Subject: Driverless forklift for our distribution halls

We run eleven distribution halls and want to move pallets between conveyors, floor bays and low racks without drivers. We need a driverless forklift, about 200 a year. We operate the trucks and our own mechanics repair them, so wheels, drives and electrical units must come out with hand tools and a workshop crane.

It carries 1,500 kg at a load centre of 500 mm and lifts it 1,600 mm at 100 mm/s. Pallets are 800 x 1,200 and 1,000 x 1,200 mm. Many have closed bottoms, and our conveyors have solid frames down to the floor. Forks must hang on an ISO 2328 class 2B carrier, since we stock those. Pallets should be set down within 10 mm.

On long runs it travels at 1.5 m/s, over dry, level concrete. One charge must last an eight-hour shift at a mean draw of 750 W. Our chargers push their contacts against the side of a truck 600 mm above the floor and give 100 A at up to 29 V.

The truck may be 1,200 mm wide, and 2,500 mm high with its forks down. With a 1,200 mm long pallet on the forks it must fit a goods lift 2,900 mm deep and rated for 5,000 kg, load included. The truck itself must turn within a radius of 1,500 mm. People walk in the same aisles, so ISO 3691-4 applies.

We can pay about 60,000 euros a truck. A plate and sheet-metal fabricator with a small turning and milling shop will build it. At this volume there is no money for moulds, press tools or casting patterns, and none of his fixed machines takes a whole truck frame.

**Design reasoning**

**Nothing under the load**

Closed pallets and solid conveyor frames rule out the cheapest layout, a stacker with legs beneath its forks. Wide straddle legs fail at the conveyors too. The load has to hang ahead of the front axle and be balanced by the truck's own weight, while the lift leaves only 3,500 kg for that truck.

So the distance from axle to load matters most. If the mast stood ahead of the load wheels, as on a large forklift, the load would move out by about 300 mm. I put the wheels outside the mast instead. The axle is at y = 1,210 and the mast's middle at 1,108, behind it. The load centre is then 645 mm ahead of the axle, where the other layout gives about 945 and needs nearly half as much balancing moment again.

The load's moment is 1,500 kg x 0.645 m = 968 kg m. At full height and tilted fully forward, load, carriage and mast ask for about 1,042. I want 1.4 times that, or 1,459. A truck of 2,700 kg would restore 1.45 times the load's moment upright, but only 1.35 times in that pose. I set the truck at 2,760 kg, with the added weight at the tail and its centre of mass an estimated 530 mm behind the axle. That restores 1,463 kg m.

About 1,030 kg of this is ballast. A cast counterweight needs a pattern, so I use flame-cut S235: two 80 mm slabs under the battery, a 150 mm slab against the bulkhead, and a 100 mm block on each side of the drive wheel, where a kilogram has the longest lever. The right-hand block is taller and weighs 149 kg to the other's 88, since the power pack's tank hangs over the left one. A slot in it leaves room for the key to the deck's screws. Slotted holes take up the plates' thickness tolerance.

**Turning in 1,500 mm**

One driven and steered wheel sits 978 mm behind the load axle. Limited to 45 degrees, it would sweep the bumper's corner through about 1,910 mm. At 90 degrees the truck pivots about the middle of its load axle and the corner sweeps 1,330.

Empty, the drive wheel carries 2,760 x 530 / 978 = 1,496 kg, within the bought gearbox's 2,000. Turning the 90 mm wide tyre on the spot takes about 0.6 x 14.7 kN x 0.0225 m = 198 N m. The steering servo gives 400 N m through a 40:1 reducer and a 5:1 gear pair. Traction is a 3 kW motor through 28:1, so 3,300 rpm gives 1.54 m/s.

Laden, the drive wheel keeps only about 505 kg. Its tyre can then brake with 3.0 kN at a friction of 0.6, which would take 1.6 m from full speed. Each load wheel therefore gets a 200 N m spring-applied brake, worth 1.8 kN at the tread. Together they stop 4,260 kg in about 0.73 m, weight shift not counted.

**The load wheels**

Each carries about 1,880 kg, and the right one, on the taller block's side, 2,060 with the load 100 mm off centre. I take a 220 x 100 polyurethane tread rated at 2,300 kg. A larger tyre would push the pallet forward. As it is, a pallet at the heels clears the tyres by 35 mm upright and 7 at full forward tilt.

The hub runs on two taper roller bearings on a C45 stub axle. At the 45 mm seat the stub sees 20 kN x 33 mm / 8,950 mm3 = 74 MPa. Welding moves a frame by more than bearings tolerate, so the axle's bosses are faced and bored in line after welding, with a portable bar, and the stubs are screwed on from inside.

**Mast, lift and tilt**

A two-stage mast would be lower, but 2,500 mm doesn't require it, and it adds a second pair of channels and rollers. With one stage the upper roller's centre reaches 2,215 at the steel stop, and the uprights end at 2,235.

A ram acting directly would need a 1,600 mm stroke and a barrel to match. Two leaf chains over sheaves halve that to 825 mm with some reserve. At 14 MPa the 63 mm bore gives 43.6 kN, or 21.8 kN at the carriage. Load and carriage need about 17 kN, taking the carriage and forks at an estimated 240 kg. At 9.4 l/min the carriage rises at 100 mm/s.

The load acts 678 mm ahead of the chains: 14.7 kN x 0.678 m = 10 kN m. Over 376 mm between rollers that is 13 kN on each, a little more with the carriage's own weight, against 68 kN. Each upright bends most at its trunnion, where it carries half of the tilting moment worked out below, about 6.5 kN m. Its 121 x 45 x 16 section has 81,600 mm3, so 80 MPa in S355.

The mast hangs in trunnions at z = 930 and is pushed by two cylinders 519 mm lower. Two cylinders of 50 mm bore give 28 kN m; the load, raised and leaning forward, asks for about 13. The trunnion blocks stand on the top edges of the frame plates. Range is 2 degrees forward and 4 back.

The fork carrier follows ISO 2328 class 2B. Plain 15 mm plate would leave its lips 1 mm under nominal, so the face is 20 mm plate with the lips milled to 16 from behind. The hooks' play lets the tips drop about 1.5 mm and the rollers' play about 2, so the blades ride 15 mm off the floor.

**What a fabricator can hold**

The frame is laser- and flame-cut S355, tapped flat and then welded. Where position matters, I leave an adjustment. The steering deck lies on shims over the milled tops of the bay walls. Cover and skirt stand 3 mm clear of the cabinet sides and are shimmed at their screws. The steering gear's backlash is set first, and then two dowels are reamed through plate, riser and deck. Covers are folded sheet, and pins, hubs and sheaves are turned. A tyre shop casts the treads.

**Seeing people, pallets and the way**

Two safety scanners sit on the cut-off corners at the cabinet end and look along both flanks through a groove in the skirt. They can't see past the load wheels, so the truck runs at 1.5 m/s cabinet first and is held to 0.3 m/s forks first. Narrow wedges along the flanks are left to pressure-sensitive edges. The navigation lidar stands on a gantry, its window above 2,030 mm; the uprights still shadow two strips, and a raised load hides the view over the forks.

**Power and leads**

The battery holds 25.6 V x 300 Ah = 7.7 kWh, and a shift takes 6.0. Lead-acid would serve as ballast, but lithium iron phosphate accepts the chargers' 100 A in short stops. The contacts are on one side at 600 mm and stay dead until the charger's pilot signal is present.

Leads to the steering head hang in a loop above its axis. Hoses and leads to the mast pass beside the battery through edged windows. Carriage leads run over a pulley beside the chain sheave.

**Assembly and repair**

The load wheels go on first, then the ballast, the drive unit complete on its deck, power pack and electrics, tilt cylinders, mast, forks, gantry, tower cover, side panels, battery and the other covers. For repair, four M8 screws release the skirt, once the leads of its scanners and camera are unplugged, and open the drive wheel's bay. The hood comes away with one plug. A load wheel comes off outward once its cap, the six screws into the brake's rotor and the lock nut are out.

**Check**

- 1,500 kg at 500 mm: to be tested on a tilt table. The truck restores 1.51 times the load's moment upright, and 1,463 / 1,042 = 1.4 times with the load at full height and tilted fully forward, which is what I wanted with nothing to spare. But that leaves out the mast's bending and the tyres' compression, and the centre of mass is an estimate, so the 1.4 isn't shown yet. These have to be worked out and the truck weighed; if it falls short, it needs more ballast at the tail. The tyre's reserve is thin: in that pose, with the load 100 mm off centre, it carries about 2,100 of 2,300 kg. If the scales show more than its rating, it needs a stronger tread. An evenly loaded 1,200 mm pallet has its centre at 600 mm, not 500, and there the same moment allows only 1,300 kg. The lift's pressure cut-off therefore stands at 1,300 kg, and at 1,500 only for a pallet proven shorter. Do any of your pallets that are carried lengthwise weigh more than 1,300 kg?
- Lift: 1,600 mm met; 100 mm/s to be tested with the rated load, since the pump's 9.4 l/min leaves no reserve.
- Pallets: met with the forks in the notches at ±220 mm; at ±299 they would hit the outer blocks of a standard 800 mm pallet. Conveyors: met only where the frame stands out less than 35 mm past the pallet, since the load wheels come next. How far do your frames stand out?
- ISO 2328 class 2B: met, with the lips milled to their nominal 16 mm. Forks from your stock hang on it, but lack the bores for the model's tip sensors and their leads. Whether they may be drilled has to be settled with their maker.
- 10 mm placing: to be tested.
- 1.5 m/s: met cabinet first only, and until the drive tyre has worn from 250 to 243 mm.
- Eight hours: met, 6.0 of 7.7 kWh, until the battery has lost about a fifth of its capacity. Charger height and current: met. The contact bars' centres lie 64 mm apart, with the pilot between them. Do your chargers have a pilot contact, and do they match that spacing? If not, the charging block must change, and without a pilot also the signal that makes its contacts live.
- Width: met, about 1,089 mm over the shoulder sensors. Height: met, 2,240 at full forward tilt.
- Length with pallet: met, 2,600 mm upright and about 2,660 tilted fully back. Lift load: met, 4,260 kg, to be weighed.
- Turning radius: met, 1,330 mm.
- Repair with hand tools and crane: missed for the drive unit, because the gantry stands over it and the crane can't lift it straight up. It needs a C-shaped lifting arm that reaches in under the gantry, still to be worked out. The rest is to be tested on the first truck.
- ISO 3691-4: missed forks first, where even 0.3 m/s can crush someone unseen. That side needs safety scanners too; their place and the carrying height of the load have to be worked out. The rest is to be tested.
- Price: not costed. Bought units and the fabricator's hours, at 200 trucks a year, have to be added up against the 60,000 euros before release. Cut-plate ballast, the single-stage mast, one ram and bought drives serve it.

One limit remains outside the brief: with 505 kg on the drive wheel, this truck is for level floors, not ramps.

**Light at the tail, blind at the forks**

The model that follows has neither the scanners for driving forks first nor the drive unit's lifting arm. Both hold up its release.

design.py (build123d, millimetres) builds the pieces and their assembly, and ends with product, the parts list, where each made piece names the folder of its shop programs. Part 1 of 7:

FILE: design.py
"""Driverless counterbalanced pallet stacker: 1,500 kg at 500 mm, 1,600 mm lift.

x runs across the truck, +y toward the fork tips, and y = 0 is the skirt's end face. Plates are sketched in the
truck's own coordinates: (y, z) if they stand lengthwise, (x, z) if they stand across, (x, y) if they lie flat.
"""
import functools
import math

from build123d import *


PAYLOAD, LOAD_CENTRE = 1500, 500
LIFT, STEER, TILT_FORWARD, TILT_BACK = 1600, 90, 2, 4
LIFT_TRIP, LIFT_END = LIFT + 10, LIFT + 25  # the top switch stops the lift 15 under the steel stops

# Chassis
FLOOR_Z, FLOOR_T, FLOOR_X, FLOOR_Y, FLOOR_END, FLOOR_R = 25, 25, 468, -13, 1040, 42  # thickness and far end
BASE_Z = FLOOR_Z + FLOOR_T
BULKHEAD_Y, BULKHEAD_T, ROOF_Z = 417, 20, 1383  # the wall between cabinet and box
BOX_Y = BULKHEAD_Y + BULKHEAD_T
CABINET_X, CABINET_T, CABINET_GAP = 421, 8, 3  # skirt and cover clear each side by the gap, and are shimmed at their screws
STRIP_X = CABINET_X + CABINET_T
FRAME_X, FRAME_T, BOX_Z = 382, 25, 890  # the frame plates behind the side panels
PANEL_X, PANEL_T, TOWER_Y = FRAME_X + FRAME_T, 3, 582
WALL_Y, WALL_T, WALL_Z = 962, 20, 915  # thickness and windows
BAY_X, BAY_T, BAY_Y, DECK_SHIM = 215, 60, 60, 1  # walls of the drive bay, milled on top; shims take up what welding moves them
SHELF_Z, SHELF_T, SHELF_Y = 1270, 10, 250
LEG_Y, LEG_Z, LEG_T = 446, 204, 50
HAND_SLOTS, HAND_SLOT = [(692, 828), (975, 828)], (108, 36)
ROLLER_ACCESS, ROLLER_ACCESS_D = (1148, 411), 42
PANEL_SCREWS = [(621, 226), (1040, 226), (457, 860), (457, 1340)]  # the panel drops onto the lower two
LID_SCREWS = [(s * (FRAME_X + FRAME_T / 2), y) for s in (1, -1) for y in (610, 935)]
ROOF_SCREWS = [(x, BULKHEAD_Y + BULKHEAD_T / 2) for x in (-330, -120, 120, 330)]
CHARGER_AT, CHARGER_PITCH, CONTACT_GAP, CHARGER_BOSS = (770, 600), 180, 64, (50, 104)
CHARGER_T, CONTACT_Z, CONTACT, PILOT = 18, (7, 17), (140, 28), (60, 16)  # the bars lie under the block's face; the short pilot makes last and breaks first
BOSS_L, LUG_T, LUG_L, LUG_AXIS = PANEL_T + FRAME_T + 6, 4, 44, 8
PILOT_LUG_T, PILOT_LUG_L, PILOT_LUG_AXIS = 1, 26, 3
ISOLATOR_AT, ISOLATOR_D, ISOLATOR_PITCH, ISOLATOR_L = (576, 790), 56, 80, 75

# Skirt and bumper
SKIRT_T, SKIRT_X, SKIRT_FACE, SKIRT_CORNER = 4, 459, 347, 112
SKIRT_KNEE, SKIRT_BROW, SKIRT_HIP, SKIRT_CREASE = 276, (318, 365), 352, (335, 587)
LOW_WINDOW, LOW_CAMERA_Y, LOW_CAMERA_Z, CAMERA_PITCH = (80, 60, 128), 24, 94, 45
GROOVE_X, GROOVE_Z, TOW_HOLE, TOW_HOLE_D = STRIP_X + CABINET_GAP + SKIRT_T, 140, (385, 105), 38  # the scanners look along the flanks through this groove
SKIRT_SCREWS, WELD_RELIEF, SHIM = [(230, 88), (335, 88)], 10, (30, 10, 8)  # a slotted shim's width, and its reach behind and past the screw
SCANNER_Z, SCANNER_TOP, SCANNER_HALF, SCANNER_OUT, SCANNER_HOOD_HALF = 160, 192, 48, 42, 52
SCANNER_SHELF_Z, SCANNER_SHELF_T, SCANNER_HOOD_SCREWS = 200, 8, (-14, -44)  # under the hood
AIM_SCREWS, AIM_D, AIM_PITCH, AIM_L = [(-32, -16), (32, -16), (0, -40)], 10, 1, 22  # three hollow screws set the scanner's pitch and roll
EDGE_DEPTH, SIDE_EDGE_DEPTH, EDGE_H, EDGE_SPLIT, EDGE_END, EDGE_LEAD_Y = 32, 22, 26, 352, 915, 185
FRONT_EDGE_SCREWS = [(x, FLOOR_Y + 14) for x in (-330, 0, 330)] + [(s * (FLOOR_X - 14), 250) for s in (1, -1)]  # from below
SIDE_EDGE_PITCH, SIDE_EDGE_Y = 440, (EDGE_SPLIT + EDGE_END) / 2

# Cabinet
SKIN_T, SKIN_X, SKIN_Y, SKIN_FACE, SKIN_CORNER = 2, 434, 38, 327, 145
SEAM_Z, SEAM_DROP, BROW_Z, HOOD_Z, HOOD_X, HOOD_END, SHOULDER = 1259, 0.18, 1290, 1502, 225, 344, (241, 1416)  # the seam falls along the sides
LIGHT_BAR_SCREWS, HOOD_SCREWS = (-60, 60), [(s * 105, 1478) for s in (1, -1)]
STRIP_Y, STRIP_TOP = (229, 334), (1283, 1376)
RECESS_Y, RECESS_Z, SERVICE_Z = 290, (852, 1085), (910, 1020)
SIDE_STOP = (292, 1229)
STRIP_STUDS = [(255, 640), (255, 970), (255, 1170)]  # welded on from behind
CABINET_Y, COVER_PIN, COVER_DROP = STRIP_Y[0] - 24, (220, 720), 12  # the cover hangs on two pins in hooked slots
COVER_SCREW, BRACKET_T, STIFFENER_Z = (220, 1180), 3, (640, 1120)  # and is screwed from inside, under the hood
HOOD_PIN, PIN_D, PIN_SLOT, STUD_HOLE = (217, 1262), 8, 10, 7
HOOD_PLUG, HOOD_PLUG_AT = (60, 34, 60), (320, 272)  # on the shelf
CONSOLE_W, CONSOLE_S, CONSOLE_T = 440, (36, 290), 3  # s is measured up the hood's slope
SCREEN_S, BEZEL, GLASS, SCREEN_CUT = 171, (300, 230), (244, 138), (276, 206)
BUTTON_X, BUTTON_S, BUTTON_HOLE = 186, (68, 131, 194, 257), 22.3
CONSOLE_STUDS = [(s * 208, v) for s in (1, -1) for v in (100, 226)]
SPEAKER_X, SPEAKER_Y, SPEAKER_Z, SPEAKER_PITCH, SPEAKER_SEAM = 140, 74, 1232, 42, ((212, -6), (172, -44))
SPEAKER_SCREWS = [(s * 70, 270) for s in (1, -1)]  # speakers behind the perforations

# Drive and steering
DRIVE_Y, DRIVE_WHEEL_D, DRIVE_WHEEL_W, WHEEL_STUD_PCD, WHEEL_DISC_X = 232, 250, 90, 90, (-28, -16)
DECK_Z, DECK_T, DECK_X, DECK_Y, DECK_BORE, DECK_RECESS = 350, 25, 290, 178, 240, 3
DECK_TOP = DECK_Z + DECK_T
DECK_SCREWS = [(s * (BAY_X + BAY_T / 2), y) for s in (1, -1) for y in (-145, -100, 124)]
DECK_TOOLING = [(x, y) for x in (-170, 170) for y in (-150, 150)]
SLEW_D, SLEW_OD, SLEW_B, SLEW_TRACK, SLEW_PCI, SLEW_PCO, SLEW_SINK = 160, 295, 35, 227.5, 184, 270, 10.8
SLEW_Z = DECK_Z + DECK_RECESS - SLEW_B
MODULE, RING_TEETH, PINION_TEETH, BACKLASH = 3, 100, 20, 0.15
RING_Z, RING_HUB, RING_FACE, MOTOR_PILOT, MOTOR_PCD = SLEW_Z + SLEW_B, 35, 30, 110, 226
MOTOR_Z = RING_Z + RING_HUB + RING_FACE
PINION_X, PINION_Z, PINION_FACE, PINION_BORE = MODULE * (RING_TEETH + PINION_TEETH) / 2, 386, 34, 22
STOP_R, STOP_ANGLE, LIMIT_ANGLE, LIMIT_MARK_D, LIMIT_SWITCH_ANGLE = 135, 102, 94.5, 12, 28  # a mark reads from 92 degrees to past the stop
RISER_T, STEER_PLATE_T, REDUCER_PILOT, REDUCER_PCD = 60, 12, 60, 100
REDUCER_Z = DECK_TOP + RISER_T + STEER_PLATE_T
RISER_SCREWS = [(x, y) for x in (240, 272) for y in (-45, 45)]
RISER_DOWELS, DOWEL_D, DOWEL_L = [(256, -20), (256, 20)], 12, 90  # reamed through plate, riser and deck once the backlash is set
LAY_X, SPUR_RATIO, BEVEL_RATIO, REDUCER_RATIO = -78, 4, 7, 40

# Load wheels
AXLE_Y, WHEEL_D, WHEEL_W, WHEEL_X, RIM_D = 1210, 220, 100, 421, 168
AXLE_Z, AXLE_D = WHEEL_D / 2, 60
BOSS_X, BOSS_D, BOSS_T, BOSS_STOCK = 374, 160, 35, 40  # the axle's bosses are faced and bored in line once the chassis is welded
STUB_X, STUB_SPIGOT, STUB_FLANGE, STUB_PCD = BOSS_X + BOSS_T, (70, 15), (146, 16), 116  # the stubs are screwed on from inside
HUB_X, HUB_RECESS = 430, 150  # the hub's inner face, from which its sizes run; the rim reaches back over the stub's flange
WHEEL_BEARING, WHEEL_BEARING_AT, WHEEL_SEAL = (45, 75, 20), (8, 42), (55, 75, 8)  # two 32009 back to back
LOCK_NUT_T, TAB_WASHER_T, STUB_END = 9, 1.25, 76  # KM8 and MB8 to ISO 2982
CAP_AT, CAP_T, CAP_PCD = 79, 2, 124
BRAKE_POCKET, BRAKE_BORE, BRAKE_D, BRAKE_PCD, ROTOR_PCD = (88, 148, 40), 92, 144, 132, 105  # a spring-applied brake lies in each hub
BRAKE_LEAD, BRAKE_LEAD_D, DISC_FLOAT = (AXLE_Y - STUB_PCD / 2, AXLE_Z), 14, 0.5
BRAKE_BACK, BRAKE_SCREW_AT, ROTOR_SCREW_AT = STUB_X + STUB_FLANGE[1] - HUB_X, 25, 65
GUARD_R, GUARD_T, GUARD_X, GUARD_W, GUARD_ARC = 130, 8, 411, 108, (48, 205)

# Counterweight and battery
SLAB_T, SLABS, SLAB_GAP = 80, 2, 12  # the gap clears the floor's fillet welds
SLAB_TOP = BASE_Z + SLABS * SLAB_T
TIE_RODS = [(s * 335, y) for s in (1, -1) for y in (620, 890)]
BACK_SLAB_T, BACK_SLAB_X, BACK_SLAB_H = 150, 275, 530
BACK_SLAB_BOLTS, BACK_SLAB_SLOT = [(s * 150, z) for s in (1, -1) for z in (480, 680)], (37, 25)  # slots take up the slabs' mill tolerance
BALLAST_X, BALLAST_T, BALLAST_Y, BALLAST_Z, BALLAST_STEP = 298, 100, 112, 480, (225, 420)  # a block on each side of the drive bay, where its weight spares the load wheels
BALLAST_BOLTS = [(s * (BALLAST_X + BALLAST_T / 2), z) for s in (1, -1) for z in (180, 330)]
BALLAST_ARM = (490, 760)  # the right-hand block is taller, and reaches back over its step between these heights
BATTERY, BATTERY_Y, BATTERY_FEET = (500, 340, 440), 775, [(x, y) for x in (268, -268) for y in (-130, 130)]

# Mast
MAST_X, MAST_Y, MAST_TOP, FOOT_Z, FOOT_T = 346, 1108, 2235, 140, 30
CHANNEL_W, CHANNEL_H, CHANNEL_T = 121, 45, 16  # 89 inside for rollers of 88.4; one wall for web and flanges
MAST_Z, MAST_BACK = FOOT_Z + FOOT_T, MAST_Y - CHANNEL_W / 2
TIE_H, TIE_T, TIE_X, TIE_Z = 85, 20, 337, (MAST_Z, 928, 1800)
CORNER_T, CORNER_Y, CORNER_HOLES = 25, (957, 1150), [(1028, 2180), (1129, 2180)]
LIFT_STOP = (282, 1840)  # screws in the middle tie, whose heads catch the carriage's heels
TRUNNION_Z, BLOCK_X, BLOCK_W, BLOCK_L, BLOCK_H, BLOCK_PITCH = 930, 360, 50, 100, 80, 75
TRUNNION_BEARING, TRUNNION_X = (35, 55, 25, 20, 47), 390  # GE 35: bore, outside, inner and outer width, ball; it stands over the frame side
TRUNNION_COLLAR, TRUNNION_SPIGOT, TRUNNION_SHIM = (80, 11), (20, 6), 2  # the collar takes an 8 mm fillet
SHEAR_PIN_D, SHEAR_PIN_Y, SHEAR_PIN_IN = 14, 19, (15, 9)  # a pin goes into frame and block, which has a hole for either hand
TILT_X, TILT_Z, TILT_LUG, TILT_LUG_T, FORK_END_W, FORK_END_GAP = 322, 411, 40, 20, 46, 23
TILT_BEARING, PIN_KEEPER_T, PIN_KEEPER_SCREWS = (25, 42, 20, 16, 35.5), 5, [(22, -12), (22, 12)]  # GE 25
TILT_REAR, TILT_FRONT = BOX_Y + TILT_LUG, MAST_BACK - TILT_LUG
RAM_Y, RAM_D, RAM_BORE, RAM_ROD, RAM_L = 1126, 75, 63, 45, 970  # the sheaves pass the middle tie by 15.5
RAM_STROKE = 825  # 12.5 more than the stops allow, so that worn chains still reach the top switch
SHEAVE_Z, SHEAVE_X, SHEAVE_W, SHEAVE_D, SHEAVE_ROOT, SHAFT_D = 1218, 72, 44, 126, 90, 40
SHEAVE_BEARING, HEAD_W, HEAD_L, HEAD_DROP, HEAD_RISE = (40, 68, 15), 80, 90, 70, 105  # 6008
CHAIN_X, CHAIN_T = SHEAVE_X + SHEAVE_W / 2, 14
CHAIN_R = (SHEAVE_ROOT + CHAIN_T) / 2
PULLEY_X, PULLEY_W, PULLEY_D, SHAFT_X = 122, 38, 110, (-122, 161)
COLLAR_T, CLAMP_X, CLAMP_Z, CLAMP_PITCH, CABLE_PITCH = 25, PULLEY_X + PULLEY_W / 2, 1050, 46, 19
SWITCH_X, SWITCH_Z, SWITCH_T, SWITCH_SCREWS = 266, 1965, 6, [(219, 1855), (250, 1855)]
SWITCH_PITCH, SWITCH_SET = 50, 8  # the switch is set up or down by so much in slots
SWITCH_Y, SWITCH_TRAVEL = MAST_BACK - TIE_T - SWITCH_T, 30  # 30 of lift turn its lever to the trip point, 24 degrees
ENCODER_AT, ENCODER_PITCH = (-225, 1106), 92

# Carriage, forks and backrest
ROLLER_D, ROLLER_Z, ROLLER_SHIM, CHEEK_X, CHEEK_T = 88.4, (214.3, 590), 2, 270, 25  # shims set the side play
FACE_Y, FACE_T, BACKING_T, FACE_X, POST_T = 1315, 20, 15, 360, 20
LIP_T, LIP_H = 16, 20  # the face's upper and lower edge are milled from behind to the standard's lips
CARRIAGE_Y = FACE_Y - FACE_T - BACKING_T
CHAIN_LUG_Z, CHAIN_LUG_T, TAB_Z, TAB_T = 225, 30, 398, 40
FORK_X, FORK_L, FORK_W, FORK_T, FORK_Z, FORK_NOSE = 299, 1070, 122, 40, 15, 55
FACE_Z, FACE_H, HOOK_THROAT = FORK_Z + 152, 407, 16.5  # ISO 2328 class 2B
HEEL_X, HEEL_T, HEEL_Z, HEEL_LEAD_Z = 55, 6, (56, 260), 186  # the plate between the forks that carries the pallet's sensors
HEEL_SCREWS, EYE_Z, EYE_DEPTH, EYE_PITCH, PALLET_SENSOR_X = [(x, z) for x in (-42, 42) for z in (218, 246)], 82, 24, 30, 40
FORK_CAMERA_Y, PALLET_SENSOR_Y, EYE_WINDOW = FACE_Y + HEEL_T, FACE_Y - EYE_DEPTH, (16, 18)  # the sensors look through the plate, so a pallet at the heels lies past their blind zone
JUNCTION, JUNCTION_Z, JUNCTION_SOCKETS = (80, 60, 45), 400, 7  # behind the carriage
BACKREST_Y, BACKREST_Z, BACKREST_BAR = FACE_Y - 15, (220, 890, 1018), (40, 8)
BACKREST_X = FACE_X + POST_T + BACKREST_BAR[1]
BACKREST_TOP_X, BACKREST_R, BACKREST_BOLTS, RAIL_Z, SLAT_X = 293, 28, (301, 434, 567), 660, (90, 213)

# Gantry
POST_X, POST_Y, POST, GANTRY_Z, GANTRY_T, GANTRY_NOSE = 166, 310, 40, 1920, 4, 160
POST_WALL, TUBE_WALL = 5, 5  # thick enough to tap
TOP_CAMERA_PITCH = 84
GANTRY_FOOT_T, GANTRY_SCREWS = 8, [(s * x, y) for s in (1, -1) for x in (120, 212) for y in (272, 348)]  # under the hood
TUBE_Y, TUBE_Z, TUBE_D = 180, 1899, 25
LIDAR_Y, LIDAR_PLATE, LIDAR_PLATE_T, LEVEL_GAP = 250, 104, 10, 10
LEVEL_SCREWS, LIDAR_SCREWS = [(x, y) for x in (-43, 43) for y in (-43, 43)], [(x, y) for x in (-22, 22) for y in (-22, 22)]
HANGER_X, CAMERA_AT, CAMERA_TILT, SPOT_AT = 59, (190, 1797), 27, (254, 1764)
ANTENNA_SCREWS, ANTENNA_AT, LAMP_Z, LAMP_PITCH = (1842, 1896), (268, 1893), 1782, 34
SIDE_SENSOR_AT, SIDE_SENSOR, SIDE_SENSOR_TILT, SIDE_ARM_T, SIDE_ARM_SCREWS = (510, 1432), 56, 20, 6, [(372, 1416), (408, 1406)]
SIDE_LEAD, DUCT_Z, DUCT_D, FOOT_DUCT_D, ANTENNA_LEAD_Z = (320, 1412), 1868, 22, 24, 1846  # holes for cables

# Electrics and hydraulics: each unit has its place (x, z), size (w, h, depth) and number of sockets
LOGIC_PLATE, LOGIC_GAP, LOGIC_T = (-235, 375, 810, 1255), 12, 3
LOGIC_Y = BULKHEAD_Y - LOGIC_GAP - LOGIC_T
LOGIC_SCREWS = [(x, z) for x in (-215, 355) for z in (830, 1230)]
LOGIC = {"Navigation controller": ((-75, 1180), (220, 130, 55), 12), "Safety controller": ((215, 1190), (200, 110, 55), 20),
         "Network switch": ((-120, 995), (150, 80, 50), 11), "Logic converter": ((240, 890), (150, 80, 45), 6)}
POWER = {"Traction drive": ((175, 1230), (200, 150, 75), 9), "Pump drive": ((-200, 1230), (170, 130, 65), 8),
         "Steering drive": ((230, 1020), (130, 110, 50), 6), "Main contactor": ((-20, 1020), (70, 80, 70), 6), "Main fuse": ((-190, 1020), (100, 40, 40), 3),
         "Branch fuses": ((-20, 1180), (90, 60, 45), 3), "Logic fuse": ((-310, 1020), (40, 40, 30), 2), "Charge fuse": ((-342, 1190), (40, 60, 45), 2),
         "Pump contactor": ((90, 1020), (70, 80, 70), 3), "Precharge unit": ((338, 1190), (44, 60, 50), 2), "Charge contactor": ((-190, 895), (120, 70, 70), 5)}
SOCKET_PITCH, SOCKET_L, PLUG_L = 20, 10, 46
LOOP_Y, LOOP_LEADS, LOOP_SCREWS = 321, (-22, 0, 22, 40, 52, 64), [(-11, 862), (32, 862)]  # where the leads to the steering head are tied
BOARD_AT, BOARD, BOARD_T, BOARD_GAP, BOARD_HALF = (215, 1016), (230, 76), 1.6, 9, 50  # two relay pairs, each about its middle screws
BOARD_HOLES = [(s * x, y) for s in (-1, 1) for x in (BOARD_HALF, 109) for y in (-32, 32)]
BOARD_TERMINALS = {"J1": -96, "J2": -72, "J3": -36, "J4": -20, "J5": 28, "J6": 64, "J7": 80, "J8": 96}
FAN_AT, FAN_PITCH = (0, 1332), 71.5
PACK_X, PACK_Z, PACK_SCREWS = -325, 700, [(-363, 731), (-290, 731)]
PACK_PORTS = [(-358, 672), (-328, 672), (-298, 672), (-343, 700), (-313, 700)]
GAUGE_PORT = (PACK_X + 55, 310, PACK_Z)  # in the lift line, behind the check valve
SOLENOIDS = [(x, PACK_Z + z) for z in (20, -20) for x in (-22, 22)]  # lift, lowering, tilt back, tilt forward
CABLE_WINDOW, PUMP_WINDOW, MAST_WINDOW, WINDOW_R = (60, 776, 240, 44), (-225, 776, 90, 44), (316, 812, 92, 76), 15

# Threads and standard fasteners
PITCH = {3: 0.5, 4: 0.7, 5: 0.8, 6: 1, 8: 1.25, 10: 1.5, 12: 1.75, 16: 2, 20: 2.5}
CAP_HEAD = {3: (5.5, 2.5), 4: (7, 3), 5: (8.5, 4), 6: (10, 5), 8: (13, 6), 10: (16, 8), 12: (18, 10), 16: (24, 14), 20: (30, 17)}
BUTTON_HEAD = {4: (7.6, 2.2, 2.5), 5: (9.5, 2.75, 3), 6: (10.5, 3.3, 4), 8: (14, 4.4, 5), 10: (17.5, 5.5, 6)}
CLINCH = {4: (5.4, 7.9), 5: (6.4, 8.7)}  # hole, body
GLAND_D, GLAND_PITCH = 12, 1.5
NUT = {4: (7, 3.2), 5: (8, 4.7), 6: (10, 5.2), 8: (13, 6.8), 12: (18, 10.8), 16: (24, 14.8), 20: (30, 18)}

UP, DOWN, RIGHT, LEFT, AHEAD, BACK = (0, 0, 1), (0, 0, -1), (1, 0, 0), (-1, 0, 0), (0, 1, 0), (0, -1, 0)
CUT = Mode.SUBTRACT


# ---------------------------------------------------------------- Features

def polar(r, degrees):
    return r * math.cos(math.radians(degrees)), r * math.sin(math.radians(degrees))


def circle_of(count, pcd, first=0):
    return [polar(pcd / 2, first + 360 * k / count) for k in range(count)]


def mirrored(half):
    """An outline from its right half."""
    return [*half, *[(-p[0], *p[1:]) for p in reversed(half) if p[0]]]


def outline(points, mode=Mode.ADD):
    """A polygon in the open sketch; a third number rounds that corner."""
    face = Face(Wire.make_polygon([p[:2] for p in points]))
    for p in points:
        if len(p) == 3:
            face = face.fillet_2d(p[2], [face.vertices().sort_by_distance((*p[:2], 0))[0]])
    add(face if face.normal_at().Z > 0 else -face, mode=mode)


def window(x0, x1, y0, y1, r=0, mode=CUT):
    outline([(x, y, r) if r else (x, y) for x, y in ((x0, y0), (x1, y0), (x1, y1), (x0, y1))], mode)


def holes(d, points, mode=CUT):
    with Locations(*points):
        Circle(d / 2, mode=mode)


def block(x0, x1, y0, y1, z0, z1, r=0, mode=Mode.ADD):
    """A box, its edges along z rounded by r."""
    solid = Solid.make_box(x1 - x0, y1 - y0, z1 - z0, Plane((x0, y0, z0)))
    add(solid.fillet(r, solid.edges().filter_by(Axis.Z)) if r else solid, mode=mode)


def rod(d, start, way, length, mode=Mode.ADD):
    add(Solid.make_cylinder(d / 2, length, Plane(start, z_dir=way)), mode=mode)


def bore(d, start, way, length):
    rod(d, start, way, length, CUT)


def blind(d, mouth, way, depth):
    bore(d, mouth, way, depth)
    add(Solid.make_cone(d / 2, 0, 0.3 * d, Plane(Vector(mouth) + Vector(way) * depth, z_dir=way)), mode=CUT)


def tapped(d, mouth, way, depth):
    """A blind thread, with the tap drill's run-out and point below it."""
    bore(d, mouth, way, depth)
    blind(round(d - PITCH[d], 1), mouth, way, depth + 3 * PITCH[d])


def turned(profile, on=Plane.XY, mode=Mode.ADD):
    """Revolves (radius, height) points about the plane's normal."""
    section = Face(Wire.make_polygon([(r, 0, z) for r, z in profile]))
    add(on.location * Solid.revolve(section, 360, Axis.Z), mode=mode)


def on_plane(a, b, c, x, y):
    """The point over (x, y) in the plane through a, b and c."""
    n = (Vector(b) - Vector(a)).cross(Vector(c) - Vector(a))
    return x, y, a[2] - (n.X * (x - a[0]) + n.Y * (y - a[1])) / n.Z


def other_hand(facet):
    return [(-x, y, z) for x, y, z in facet]


def folded(t, r, outward, base, *flanges):
    """Sheet metal from the facets of its outer skin: the base, whose outer face looks outward, then flanges (parent's
    number, corners), each bent from the edge that it shares with its parent. Other shared edges are open corner seams."""
    rings, parents = [[Vector(p) for p in f] for f in (base, *(f for _, f in flanges))], [None, *(k for k, _ in flanges)]
    sides = lambda ring: list(zip(ring, ring[1:] + ring[:1]))
    normal = lambda ring: sum((a.cross(b) for a, b in sides(ring)), Vector()).normalized()
    for k, ring in enumerate(rings):
        if (any(e in sides(rings[parents[k]]) for e in sides(ring)) if k else normal(ring).dot(Vector(outward)) < 0):
            ring.reverse()
    normals, flats, bends = [normal(ring) for ring in rings], [], {}
    for k, ring in enumerate(rings):
        n, lines = normals[k], []
        for i, (a, b) in enumerate(sides(ring)):
            along, back = (b - a).normalized(), 0
            for j in (j for j, other in enumerate(rings) if (b, a) in sides(other)):
                angle, convex = n.get_angle(normals[j]), n.cross(normals[j]).dot(along) > 0
                bent = j == parents[k] or k == parents[j]
                back = (r * bent + t * convex) * math.tan(math.radians(angle / 2)) + (0 if bent else 0.2)
                if bent:
                    bends[k, j] = (i, along, angle, convex)
            lines.append((a + n.cross(along) * back, along))
        flats.append([p + u * ((q - p).cross(v).dot(n) / u.cross(v).dot(n)) for (p, u), (q, v) in zip(lines[-1:] + lines, lines)])
    solids = [Solid.extrude(Face(Wire.make_polygon(flat)), n * -t) for flat, n in zip(flats, normals)]
    for k, parent in list(enumerate(parents))[1:]:
        (i, along, angle, convex), n = bends[parent, k], normals[parent]
        (a, b), (d, c) = sides(flats[parent])[i], sides(flats[k])[bends[k, parent][0]]
        reliefs = [0.7 * t * (sum(p in sides(rings[j])[bends[j, m][0]] for j, m in bends) > 2) for p in sides(rings[parent])[i]]  # where bends meet
        a, b = a + along * (max(0, (c - a).dot(along)) + reliefs[0]), b + along * (min(0, (d - b).dot(along)) - reliefs[1])
        axis = Axis(a - n * (r + t), along) if convex else Axis(a + n * r, -along)
        solids.append(Solid.revolve(Face(Wire.make_polygon([a, b, b - n * t, a - n * t])), angle, axis))
    add(solids[0].fuse(*solids[1:], tol=1e-4))


def gear_outline(teeth):
    """Involute teeth of 20 degrees in the open sketch, one of them on +x."""
    pitch = MODULE * teeth / 2
    base, root, tip = pitch * math.cos(math.radians(20)), pitch - 1.25 * MODULE, pitch + MODULE
    involute = lambda r: math.degrees(math.tan(a := math.acos(min(base / r, 1))) - a)
    half = lambda r: 90 / teeth - math.degrees(BACKLASH / 2 / pitch) + involute(pitch) - involute(r)
    low, edges = root + 0.3 * MODULE, []
    for k in range(teeth):
        at = lambda r, a: polar(r, 360 * k / teeth + a)
        foot = half(low) + math.degrees(0.15 * MODULE / root)
        edges += [Edge.make_line(at(root, -foot), at(low, -half(low))), Edge.make_three_point_arc(*(at(r, -half(r)) for r in (low, pitch, tip))),
                  Edge.make_three_point_arc(at(tip, -half(tip)), at(tip, 0), at(tip, half(tip))),
                  Edge.make_three_point_arc(*(at(r, half(r)) for r in (tip, pitch, low))), Edge.make_line(at(low, half(low)), at(root, foot)),
                  Edge.make_line(at(root, foot), at(root, 360 / teeth - foot))]
    add(Face(Wire(edges)))


# ---------------------------------------------------------------- Chassis

def unit_screws(size):
    """The two fixing holes in the flange of an electrical unit."""
    return [(s * (size[0] / 2 + 9), 0) for s in (1, -1)]


def unit_holes(units):
    return [(x + dx, z + dz) for (x, z), size, _ in units.values() for dx, dz in unit_screws(size)]


def side_edge_screws():
    return [(s * (FLOOR_X - 14), SIDE_EDGE_Y + e * SIDE_EDGE_PITCH / 2) for s in (1, -1) for e in (1, -1)]


def fan_screws():
    return [(FAN_AT[0] + a * FAN_PITCH / 2, FAN_AT[1] + b * FAN_PITCH / 2) for a in (1, -1) for b in (1, -1)]


def make_floor_plate():
    with BuildPart() as p:
        with BuildSketch():
            outline(mirrored([(FLOOR_X, FLOOR_Y, FLOOR_R), (FLOOR_X, EDGE_END), (PANEL_X + LEG_T, EDGE_END + 25), (PANEL_X + LEG_T, FLOOR_END)]))
            holes(370, [(0, DRIVE_Y)])  # the drive unit swings in here
            holes(16, TIE_RODS)
        extrude(amount=FLOOR_T)
        for x, y in FRONT_EDGE_SCREWS + side_edge_screws():
            tapped(5, (x, y, 0), UP, 10)
    return p.part


def make_bulkhead():
    with BuildPart() as p:
        with BuildSketch():
            window(-CABINET_X, CABINET_X, BASE_Z, ROOF_Z, mode=Mode.ADD)
            for x, z, w, h in (CABLE_WINDOW, PUMP_WINDOW):
                window(x - w / 2, x + w / 2, z - h / 2, z + h / 2, WINDOW_R)
            holes(72, [FAN_AT])
            holes(4, fan_screws())
            holes(5, unit_holes(POWER))
            holes(6, LOGIC_SCREWS)
            holes(11, PACK_SCREWS)
            holes(20, PACK_PORTS)
            with Locations(*BACK_SLAB_BOLTS, *BALLAST_BOLTS):
                SlotOverall(*BACK_SLAB_SLOT, rotation=90, mode=CUT)
        extrude(amount=BULKHEAD_T)
        for x, _ in ROOF_SCREWS:
            tapped(6, (x, ROOF_Z, BULKHEAD_T / 2), BACK, 12)
    return p.part


def make_cabinet_side():
    with BuildPart() as p:
        with BuildSketch():
            outline([(CABINET_Y, BASE_Z), (BOX_Y, BASE_Z), (BOX_Y, ROOF_Z), (STRIP_Y[1] - 10, ROOF_Z), (225, 1295, 5), (CABINET_Y, 1295)])
            window(RECESS_Y, STRIP_Y[1] + 2, *RECESS_Z, 6)
            holes(56, [SIDE_STOP])
            holes(28, [(384, 1341)])  # for the lifting hook
            with Locations((349, 816)):
                SlotOverall(46, 14, rotation=90, mode=CUT)
            y, z = COVER_PIN[0], COVER_PIN[1] + (PIN_SLOT - PIN_D) / 2
            SlotArc(Edge.make_line((y, z), (y, z + COVER_DROP)), PIN_SLOT, mode=CUT)
            window(CABINET_Y, y, z + COVER_DROP - PIN_SLOT / 2 - 2, z + COVER_DROP + PIN_SLOT / 2)
            holes(6, [COVER_SCREW])
            SlotArc(Edge.make_line(HOOD_PIN, Vector(HOOD_PIN) + Vector(-1, SEAM_DROP) * 20), PIN_SLOT, mode=CUT)
            holes(STUD_HOLE, STRIP_STUDS)
            holes(8, SKIRT_SCREWS)
            holes(TOW_HOLE_D, [TOW_HOLE])
        extrude(amount=CABINET_T)
    return p.part


def make_recess_plate():
    with BuildPart() as p:
        with BuildSketch():
            window(RECESS_Y - 12, STRIP_Y[1] + 24, 780, RECESS_Z[1] + 12, 5, Mode.ADD)
            holes(BUTTON_HOLE, [((RECESS_Y + STRIP_Y[1]) / 2, z) for z in SERVICE_Z])
        extrude(amount=4)
    return p.part


def hand_slots():
    with Locations(*HAND_SLOTS):
        RectangleRounded(*HAND_SLOT, 15, mode=CUT)


def charger_screws():
    return [(CHARGER_AT[0] + s * CHARGER_PITCH / 2, CHARGER_AT[1]) for s in (1, -1)]


def isolator_screws():
    return [(ISOLATOR_AT[0], ISOLATOR_AT[1] + s * ISOLATOR_PITCH / 2) for s in (1, -1)]


def charger_openings():
    """For the insulating boss of the charging block, and for the isolator's body."""
    with Locations(CHARGER_AT):
        RectangleRounded(CHARGER_BOSS[0] + 4, CHARGER_BOSS[1] + 4, WINDOW_R, mode=CUT)
    holes(ISOLATOR_D + 3, [ISOLATOR_AT])


def make_frame_side():
    top = MAST_Y + BLOCK_L / 2
    with BuildPart() as p:
        with BuildSketch():
            outline([(BOX_Y, BASE_Z), (AXLE_Y, BASE_Z), (AXLE_Y + 40, AXLE_Z), (AXLE_Y + 40, 195), (1214, 253), (top, 740), (top, BOX_Z), (500, BOX_Z, 25), (500, ROOF_Z), (BOX_Y, ROOF_Z)])
            holes(BOSS_D, [(AXLE_Y, AXLE_Z)])  # the frame stands on the axle's boss
            hand_slots()
            charger_openings()
            holes(ROLLER_ACCESS_D, [ROLLER_ACCESS])
            for y, way in ((TILT_REAR, 1), (TILT_FRONT, -1)):  # the tilt pins and their keepers go in from outside
                window(*sorted((y - 20 * way, y + 42 * way)), TILT_Z - 28, TILT_Z + 28, 12)
            holes(6, PANEL_SCREWS + charger_screws() + isolator_screws())
        extrude(amount=FRAME_T)
        for y in (MAST_Y - BLOCK_PITCH / 2, MAST_Y + BLOCK_PITCH / 2):
            tapped(12, (y, BOX_Z, FRAME_T / 2), BACK, 26)
        blind(SHEAR_PIN_D, (MAST_Y + SHEAR_PIN_Y, BOX_Z, FRAME_T / 2), BACK, SHEAR_PIN_IN[0])
        for _, y in LID_SCREWS[:2]:
            tapped(6, (y, BOX_Z, FRAME_T / 2), BACK, 12)
    return p.part


def make_front_wall():
    with BuildPart() as p:
        with BuildSketch():
            window(-FRAME_X, FRAME_X, BASE_Z, WALL_Z, mode=Mode.ADD)
            x, z, w, h = MAST_WINDOW
            for s in (1, -1):
                window(s * (TILT_X - 38), s * (FRAME_X + 20), TILT_Z - 48, TILT_Z + 48, 12)
                window(s * x - w / 2, s * x + w / 2, z - h / 2, z + h / 2, WINDOW_R)  # hoses and leads pass beside the battery
        extrude(amount=WALL_T)
    return p.part


def make_bay_wall():
    with BuildPart() as p:
        with BuildSketch():
            window(BAY_Y, BULKHEAD_Y, BASE_Z, DECK_Z - DECK_SHIM, mode=Mode.ADD)
        extrude(amount=BAY_T)
        for _, y in DECK_SCREWS[:3]:
            tapped(16, (DRIVE_Y + y, DECK_Z - DECK_SHIM, BAY_T / 2), BACK, 30)
    return p.part


def hood_plug_screws():
    return [(HOOD_PLUG_AT[0] + x, HOOD_PLUG_AT[1]) for x, _ in unit_screws(HOOD_PLUG)]


def make_shelf():
    with BuildPart() as p:
        with BuildSketch():
            window(-CABINET_X, CABINET_X, SHELF_Y, BULKHEAD_Y, mode=Mode.ADD)
            holes(8, GANTRY_SCREWS)
            holes(5, SPEAKER_SCREWS + hood_plug_screws())
            holes(FOOT_DUCT_D, [(s * POST_X, POST_Y) for s in (1, -1)])
            for x in (-320, 0, 320):
                window(x - 45, x + 45, 300, 380, 15)  # air and cables
        extrude(amount=SHELF_T)
    return p.part


def make_leg():
    with BuildPart() as p:
        with BuildSketch():
            window(LEG_Y, AXLE_Y, BASE_Z, LEG_Z, mode=Mode.ADD)
            holes(2 * GUARD_R, [(AXLE_Y, AXLE_Z)])
            window(AXLE_Y - GUARD_R + 5, AXLE_Y, BASE_Z, 62)
        extrude(amount=LEG_T)
    return p.part


def make_wheel_guard():
    with BuildPart() as p:
        with BuildSketch(Plane.XZ):
            window(GUARD_R - GUARD_T, GUARD_R, 0, GUARD_W, mode=Mode.ADD)
        revolve(axis=Axis.Z, revolution_arc=GUARD_ARC[1] - GUARD_ARC[0])
    return p.part


def make_axle_beam():
    with BuildPart() as p:
        Cylinder(AXLE_D / 2, 2 * BOSS_X)
    return p.part


STUB_LEAD, *STUB_SCREWS = circle_of(6, STUB_PCD, 180)  # the brake's lead takes the rearmost place of the six
STUB_HOLE, STUB_LEAD_D, STUB_THREAD = 13.5, 20, (40, 1.5)
BOSS_SEAT = (STUB_SPIGOT[0], STUB_SPIGOT[1] + 1)  # H7


def make_axle_boss():
    """Its finished face lies on z = 0, and z runs into the truck."""
    with BuildPart() as p:
        with BuildSketch():
            Circle(BOSS_D / 2)
            holes(STUB_HOLE, STUB_SCREWS)
            holes(BRAKE_LEAD_D, [STUB_LEAD])
        extrude(amount=BOSS_T)
        turned([(0, 0), (BOSS_SEAT[0] / 2 + 0.5, 0), (BOSS_SEAT[0] / 2, 0.5), (BOSS_SEAT[0] / 2, BOSS_SEAT[1]), (0, BOSS_SEAT[1])], mode=CUT)
    return p.part


STUB_FACE, STUB_NUT = STUB_X - HUB_X, WHEEL_BEARING_AT[1] + WHEEL_BEARING[2]
SPIGOT_R, FLANGE_R, PILOT_R = STUB_SPIGOT[0] / 2 - 0.02, STUB_FLANGE[0] / 2, BRAKE_BORE / 2 - 0.05
STUB_OUTSIDE = [(SPIGOT_R - 1, STUB_FACE - STUB_SPIGOT[1]), (SPIGOT_R, STUB_FACE - STUB_SPIGOT[1] + 1.5), (SPIGOT_R, STUB_FACE), (FLANGE_R - 0.5, STUB_FACE), (FLANGE_R, STUB_FACE + 0.5),
                (FLANGE_R, BRAKE_BACK - 0.5), (FLANGE_R - 0.5, BRAKE_BACK), (PILOT_R, BRAKE_BACK), (PILOT_R, BRAKE_BACK + 2.5), (PILOT_R - 0.5, BRAKE_BACK + 3),
                (WHEEL_SEAL[0] / 2 + 1, BRAKE_BACK + 3), (WHEEL_SEAL[0] / 2, BRAKE_BACK + 4), (WHEEL_SEAL[0] / 2, 7), (26.5, WHEEL_BEARING_AT[0]), (22.5, WHEEL_BEARING_AT[0]),
                (22.5, STUB_NUT - 4.5), (21.5, STUB_NUT - 3.5), (STUB_THREAD[0] / 2, STUB_NUT - 3.5), (STUB_THREAD[0] / 2, STUB_END - 1), (STUB_THREAD[0] / 2 - 1, STUB_END)]
STUB_RELIEF = (37.7, STUB_NUT - 3.5, 3)  # diameter, start, width
STUB_KEYWAY = (7, 16, STUB_NUT - 3)  # for the MB8's inner tab: width, floor from the axis, start


def groove(d, z, width):
    turned([(d / 2, z), (d + 50, z), (d + 50, z + width), (d / 2, z + width)], mode=CUT)


def make_stub_axle():
    """Spigot, brake flange, seal land and bearing seat are one turned piece; z = 0 is the hub's inner face."""
    width, floor, start = STUB_KEYWAY
    with BuildPart() as p:
        turned([(0, STUB_OUTSIDE[0][1]), *STUB_OUTSIDE, (0, STUB_END)])
        groove(*STUB_RELIEF)
        with BuildSketch(Plane.XY.offset(STUB_FACE)):
            holes(12, STUB_SCREWS, Mode.ADD)
            holes(6, circle_of(6, BRAKE_PCD, 30), Mode.ADD)
            holes(STUB_LEAD_D, [STUB_LEAD], Mode.ADD)
        extrude(amount=STUB_FLANGE[1], mode=CUT)
        with BuildSketch(Plane.YZ.offset(floor)):
            SlotArc(Edge.make_line((0, start + width / 2), (0, STUB_END)), width)
        extrude(amount=width, mode=CUT)
    return p.part


TYRE_SEAT, HUB_SEAT = (RIM_D - 0.04) / 2, (WHEEL_BEARING[1] - 0.04) / 2  # the tread is bonded on; the bearing seats are P7, since the cups turn under the load
RIM = (WHEEL_X - HUB_X, WHEEL_X + WHEEL_W - HUB_X)
HUB_OUTSIDE = [(RIM_D / 2 - 1, RIM[0]), (TYRE_SEAT, RIM[0] + 3), (TYRE_SEAT, RIM[1] - 1), (RIM_D / 2 - 1, RIM[1])]
HUB_SHOULDER = WHEEL_BEARING_AT[0] + WHEEL_BEARING[2], WHEEL_BEARING_AT[1]
HUB_INSIDE = [(HUB_RECESS / 2 + 1, RIM[0]), (HUB_RECESS / 2, RIM[0] + 1), (HUB_RECESS / 2, 0), (38.5, 0), (HUB_SEAT, 1), (HUB_SEAT, HUB_SHOULDER[0]), *[(33.5, z) for z in HUB_SHOULDER],
              (HUB_SEAT, HUB_SHOULDER[1]), (HUB_SEAT, CAP_AT - 1), (38.5, CAP_AT), (74, CAP_AT), (74, CAP_AT + 4), (81, RIM[1])]


def make_wheel_hub():
    inner, outer, depth = BRAKE_POCKET
    with BuildPart() as p:
        turned(HUB_OUTSIDE + HUB_INSIDE[::-1])
        turned([(inner / 2, 0), (outer / 2, 0), (outer / 2, depth), (inner / 2, depth)], mode=CUT)
        for x, y in circle_of(6, ROTOR_PCD):
            bore(6.6, (x, y, CAP_AT), DOWN, CAP_AT - depth)
            bore(11, (x, y, CAP_AT), DOWN, CAP_AT - ROTOR_SCREW_AT)
        for x, y in circle_of(3, CAP_PCD, 90):
            tapped(6, (x, y, CAP_AT), DOWN, 12)
    return p.part


def make_wheel_cap():
    with BuildPart() as p:
        with BuildSketch():
            Circle(73)
            holes(6.6, circle_of(3, CAP_PCD, 90))
        extrude(amount=CAP_T)
    return p.part


def sleeve(bore_d, outer_d, length):
    with BuildPart() as p:
        turned([(bore_d / 2, 0), (outer_d / 2, 0), (outer_d / 2, length), (bore_d / 2, length)])
    return p.part


TILT_SEAT = TILT_BEARING[1] - 0.02  # M7


def make_tilt_lug():
    with BuildPart() as p:
        with BuildSketch():
            outline([(-TILT_LUG, -42), (32, -32, 28), (32, 32, 28), (-TILT_LUG, 42)])
            holes(TILT_SEAT, [(0, 0)])
        extrude(amount=TILT_LUG_T)
    return p.part


def make_slab():
    with BuildPart() as p:
        with BuildSketch():
            outline(mirrored([(300, BOX_Y + SLAB_GAP), (300, 515, 15), (FRAME_X - SLAB_GAP, 515), (FRAME_X - SLAB_GAP, WALL_Y - SLAB_GAP, 15)]))
            holes(18, TIE_RODS)
        extrude(amount=SLAB_T)
        for x, y in BATTERY_FEET:
            tapped(10, (x, BATTERY_Y + y, SLAB_T), DOWN, 20)
        for s in (1, -1):
            tapped(16, (s * 150, 695, SLAB_T), DOWN, 30)  # for lifting eyes
    return p.part


def make_back_slab():
    with BuildPart() as p:
        with BuildSketch():
            window(-BACK_SLAB_X, BACK_SLAB_X, SLAB_TOP, SLAB_TOP + BACK_SLAB_H, 15, Mode.ADD)
        extrude(amount=BACK_SLAB_T)
        for x, z in BACK_SLAB_BOLTS:
            tapped(20, (x, z, BACK_SLAB_T), DOWN, 38)
        tapped(16, (0, SLAB_TOP + BACK_SLAB_H, BACK_SLAB_T / 2), BACK, 30)  # for a lifting eye
    return p.part


def cabinet_ballast(tall):
    """Its notch clears the bulkhead's weld and a hook in the tow hole, and its step the key for the deck's screws."""
    notch = (TOW_HOLE[0] - TOW_HOLE_D, TOW_HOLE[1] + TOW_HOLE_D)
    low, high = BALLAST_ARM
    upper = [(BALLAST_STEP[0], low, 20), (BULKHEAD_Y, low), (BULKHEAD_Y, high), (BALLAST_Y + 20, high)] if tall else [(BALLAST_STEP[0], BALLAST_Z)]
    with BuildPart() as p:
        with BuildSketch():
            outline([(BALLAST_Y, BASE_Z), (notch[0], BASE_Z), (*notch, 20), (BULKHEAD_Y, notch[1]), (BULKHEAD_Y, BALLAST_STEP[1]), (*BALLAST_STEP, 20),
                     *upper, (BALLAST_Y + 20, BALLAST_Z), (BALLAST_Y, SKIRT_HIP)])
        extrude(amount=BALLAST_T)
        for _, z in BALLAST_BOLTS[:2]:
            tapped(20, (BULKHEAD_Y, z, BALLAST_T / 2), LEFT, 38)
        tapped(16, (260, high if tall else BALLAST_STEP[1], BALLAST_T / 2), BACK, 30)  # for a lifting eye
    return p.part


def make_cabinet_ballast():
    return cabinet_ballast(False)


def make_tall_ballast():
    return cabinet_ballast(True)


# ---------------------------------------------------------------- Skirt and covers

KNEE, HIP, BROW = (SKIRT_FACE, 0, SKIRT_KNEE), (SKIRT_X, SKIRT_CORNER, SKIRT_HIP), (SKIRT_BROW[0], 0, SKIRT_BROW[1])
PEAK, CREASE = on_plane(KNEE, HIP, BROW, SKIRT_X, 140), (SKIRT_X, *SKIRT_CREASE)
SILL_FRONT = (SKIN_FACE - 1, SKIN_Y - 1, 388)
SILL_X = SKIN_X + 3.5  # the skirt slides off past the side strips
SILL_CORNER = on_plane(BROW, PEAK, SILL_FRONT, SILL_X, SKIN_CORNER)
SILL_END, TAIL = on_plane(PEAK, CREASE, SILL_CORNER, SILL_X, SKIRT_CREASE[0]), (SILL_X + 1, BOX_Y - 5, 648)
GROOVE_Y = GROOVE_X - SKIRT_FACE  # where the groove leaves the corner
CORNER = Plane(((SKIRT_FACE + SKIRT_X) / 2, SKIRT_CORNER / 2, 0), x_dir=(1, 1, 0), z_dir=UP)  # -y points out of the corner
OTHER_CORNER = Plane((-(SKIRT_FACE + SKIRT_X) / 2, SKIRT_CORNER / 2, 0), x_dir=(1, -1, 0), z_dir=UP)


def sill_z(y):
    """Height of the skirt's inner edge along the side."""
    return on_plane(PEAK, CREASE, SILL_CORNER, SKIN_X + 1, y)[2]


def make_skirt():
    # One folded blank, with reliefs where its bends meet
    foot, hem = (lambda p: (p[0], p[1], BASE_Z)), (lambda p: (p[0], p[1], GROOVE_Z))
    mouth = (GROOVE_X, GROOVE_Y)
    corner, facet, flank = [foot(KNEE), foot(mouth), hem(mouth), hem(HIP), HIP, KNEE], [KNEE, HIP, PEAK, BROW], [hem(HIP), hem(CREASE), CREASE, PEAK, HIP]
    taper, corner_sill, side_sill = [hem(CREASE), hem(TAIL), TAIL, CREASE], [BROW, PEAK, SILL_CORNER, SILL_FRONT], [PEAK, CREASE, SILL_END, SILL_CORNER]
    flanges = [(0, mirrored([BROW, SILL_FRONT]))]
    for hand in (list, other_hand):
        k = len(flanges) + 1
        flanges += [(0, hand(corner)), (k, hand(facet)), (k, hand(flank)), (k + 2, hand(taper)), (k + 1, hand(corner_sill)), (k + 2, hand(side_sill))]
    with BuildPart() as p:
        folded(SKIRT_T, SKIRT_T, BACK, mirrored([foot(KNEE), KNEE, BROW]), *flanges)
        block(-LOW_WINDOW[0], LOW_WINDOW[0], -1, SKIRT_T + 1, *LOW_WINDOW[1:], mode=CUT)
        with BuildSketch(Plane((0, 0, BROW[2]), RIGHT, (0, BROW[2] - SILL_FRONT[2], SILL_FRONT[1]))):
            window(-0.5, 0.5, 10, 50, mode=Mode.ADD)  # seam in the middle of the sill
        extrude(amount=-SKIRT_T, mode=CUT)
        for face in (CORNER, OTHER_CORNER):
            bore(16, face.from_local_coords((0, -1, SCANNER_Z)), face.y_dir, SKIRT_T + 2)
    return p.part

def make_groove_wall():
    """The back of the scan groove, welded into the skirt at both ends; the skirt is screwed on through it."""
    start, end = GROOVE_Y + SKIRT_T / math.sqrt(2), TAIL[1]
    with BuildPart() as p:
        with BuildSketch():
            outline([(start, BASE_Z), (end, BASE_Z), (end, GROOVE_Z), (end - 16, GROOVE_Z), (end - 16, GROOVE_Z + 15, 5), (start + 4, GROOVE_Z + 15, 5), (start + 4, GROOVE_Z), (start, GROOVE_Z)])
            holes(TOW_HOLE_D, [TOW_HOLE])
            with Locations(*SKIRT_SCREWS):
                SlotOverall(15, 9, mode=CUT)
            window(EDGE_LEAD_Y - 10, end, BASE_Z, BASE_Z + WELD_RELIEF)  # clears the cabinet side's weld and the leads of the safety edges
            for y, z in SKIRT_SCREWS:
                window(y - SHIM[0] / 2 - 4, y + SHIM[0] / 2 + 4, BASE_Z, z - SHIM[1] - 1, 3)  # the shims go in here
        extrude(amount=SKIRT_T)
    return p.part


def make_groove_roof():
    # Ties the groove's wall to the skirt's flank
    flank = SKIRT_X - SKIRT_T
    with BuildPart() as p:
        with BuildSketch():
            outline([(GROOVE_X, GROOVE_Y + 8), (flank, SKIRT_CORNER + 4), (flank, SKIRT_CREASE[0] - 2), (GROOVE_X + 5, TAIL[1] - 35), (GROOVE_X, TAIL[1] - 35)])
        extrude(amount=SKIRT_T)
    return p.part


def make_camera_plate():
    # A channel behind the skirt's window
    y, wide, low, high = LOW_CAMERA_Y + SKIRT_T, LOW_WINDOW[0] + 20, BASE_Z + 6, LOW_WINDOW[2] + 12
    leg = [(wide, y, low), (wide, y, high), (wide, SKIRT_T, high), (wide, SKIRT_T, low)]
    with BuildPart() as p:
        folded(SKIRT_T, SKIRT_T, AHEAD, mirrored(leg[:2]), (0, leg), (0, other_hand(leg)))
        for x, d in ((-CAMERA_PITCH / 2, 4.5), (0, 14), (CAMERA_PITCH / 2, 4.5)):
            bore(d, (x, y, LOW_CAMERA_Z), BACK, SKIRT_T)
    return p.part
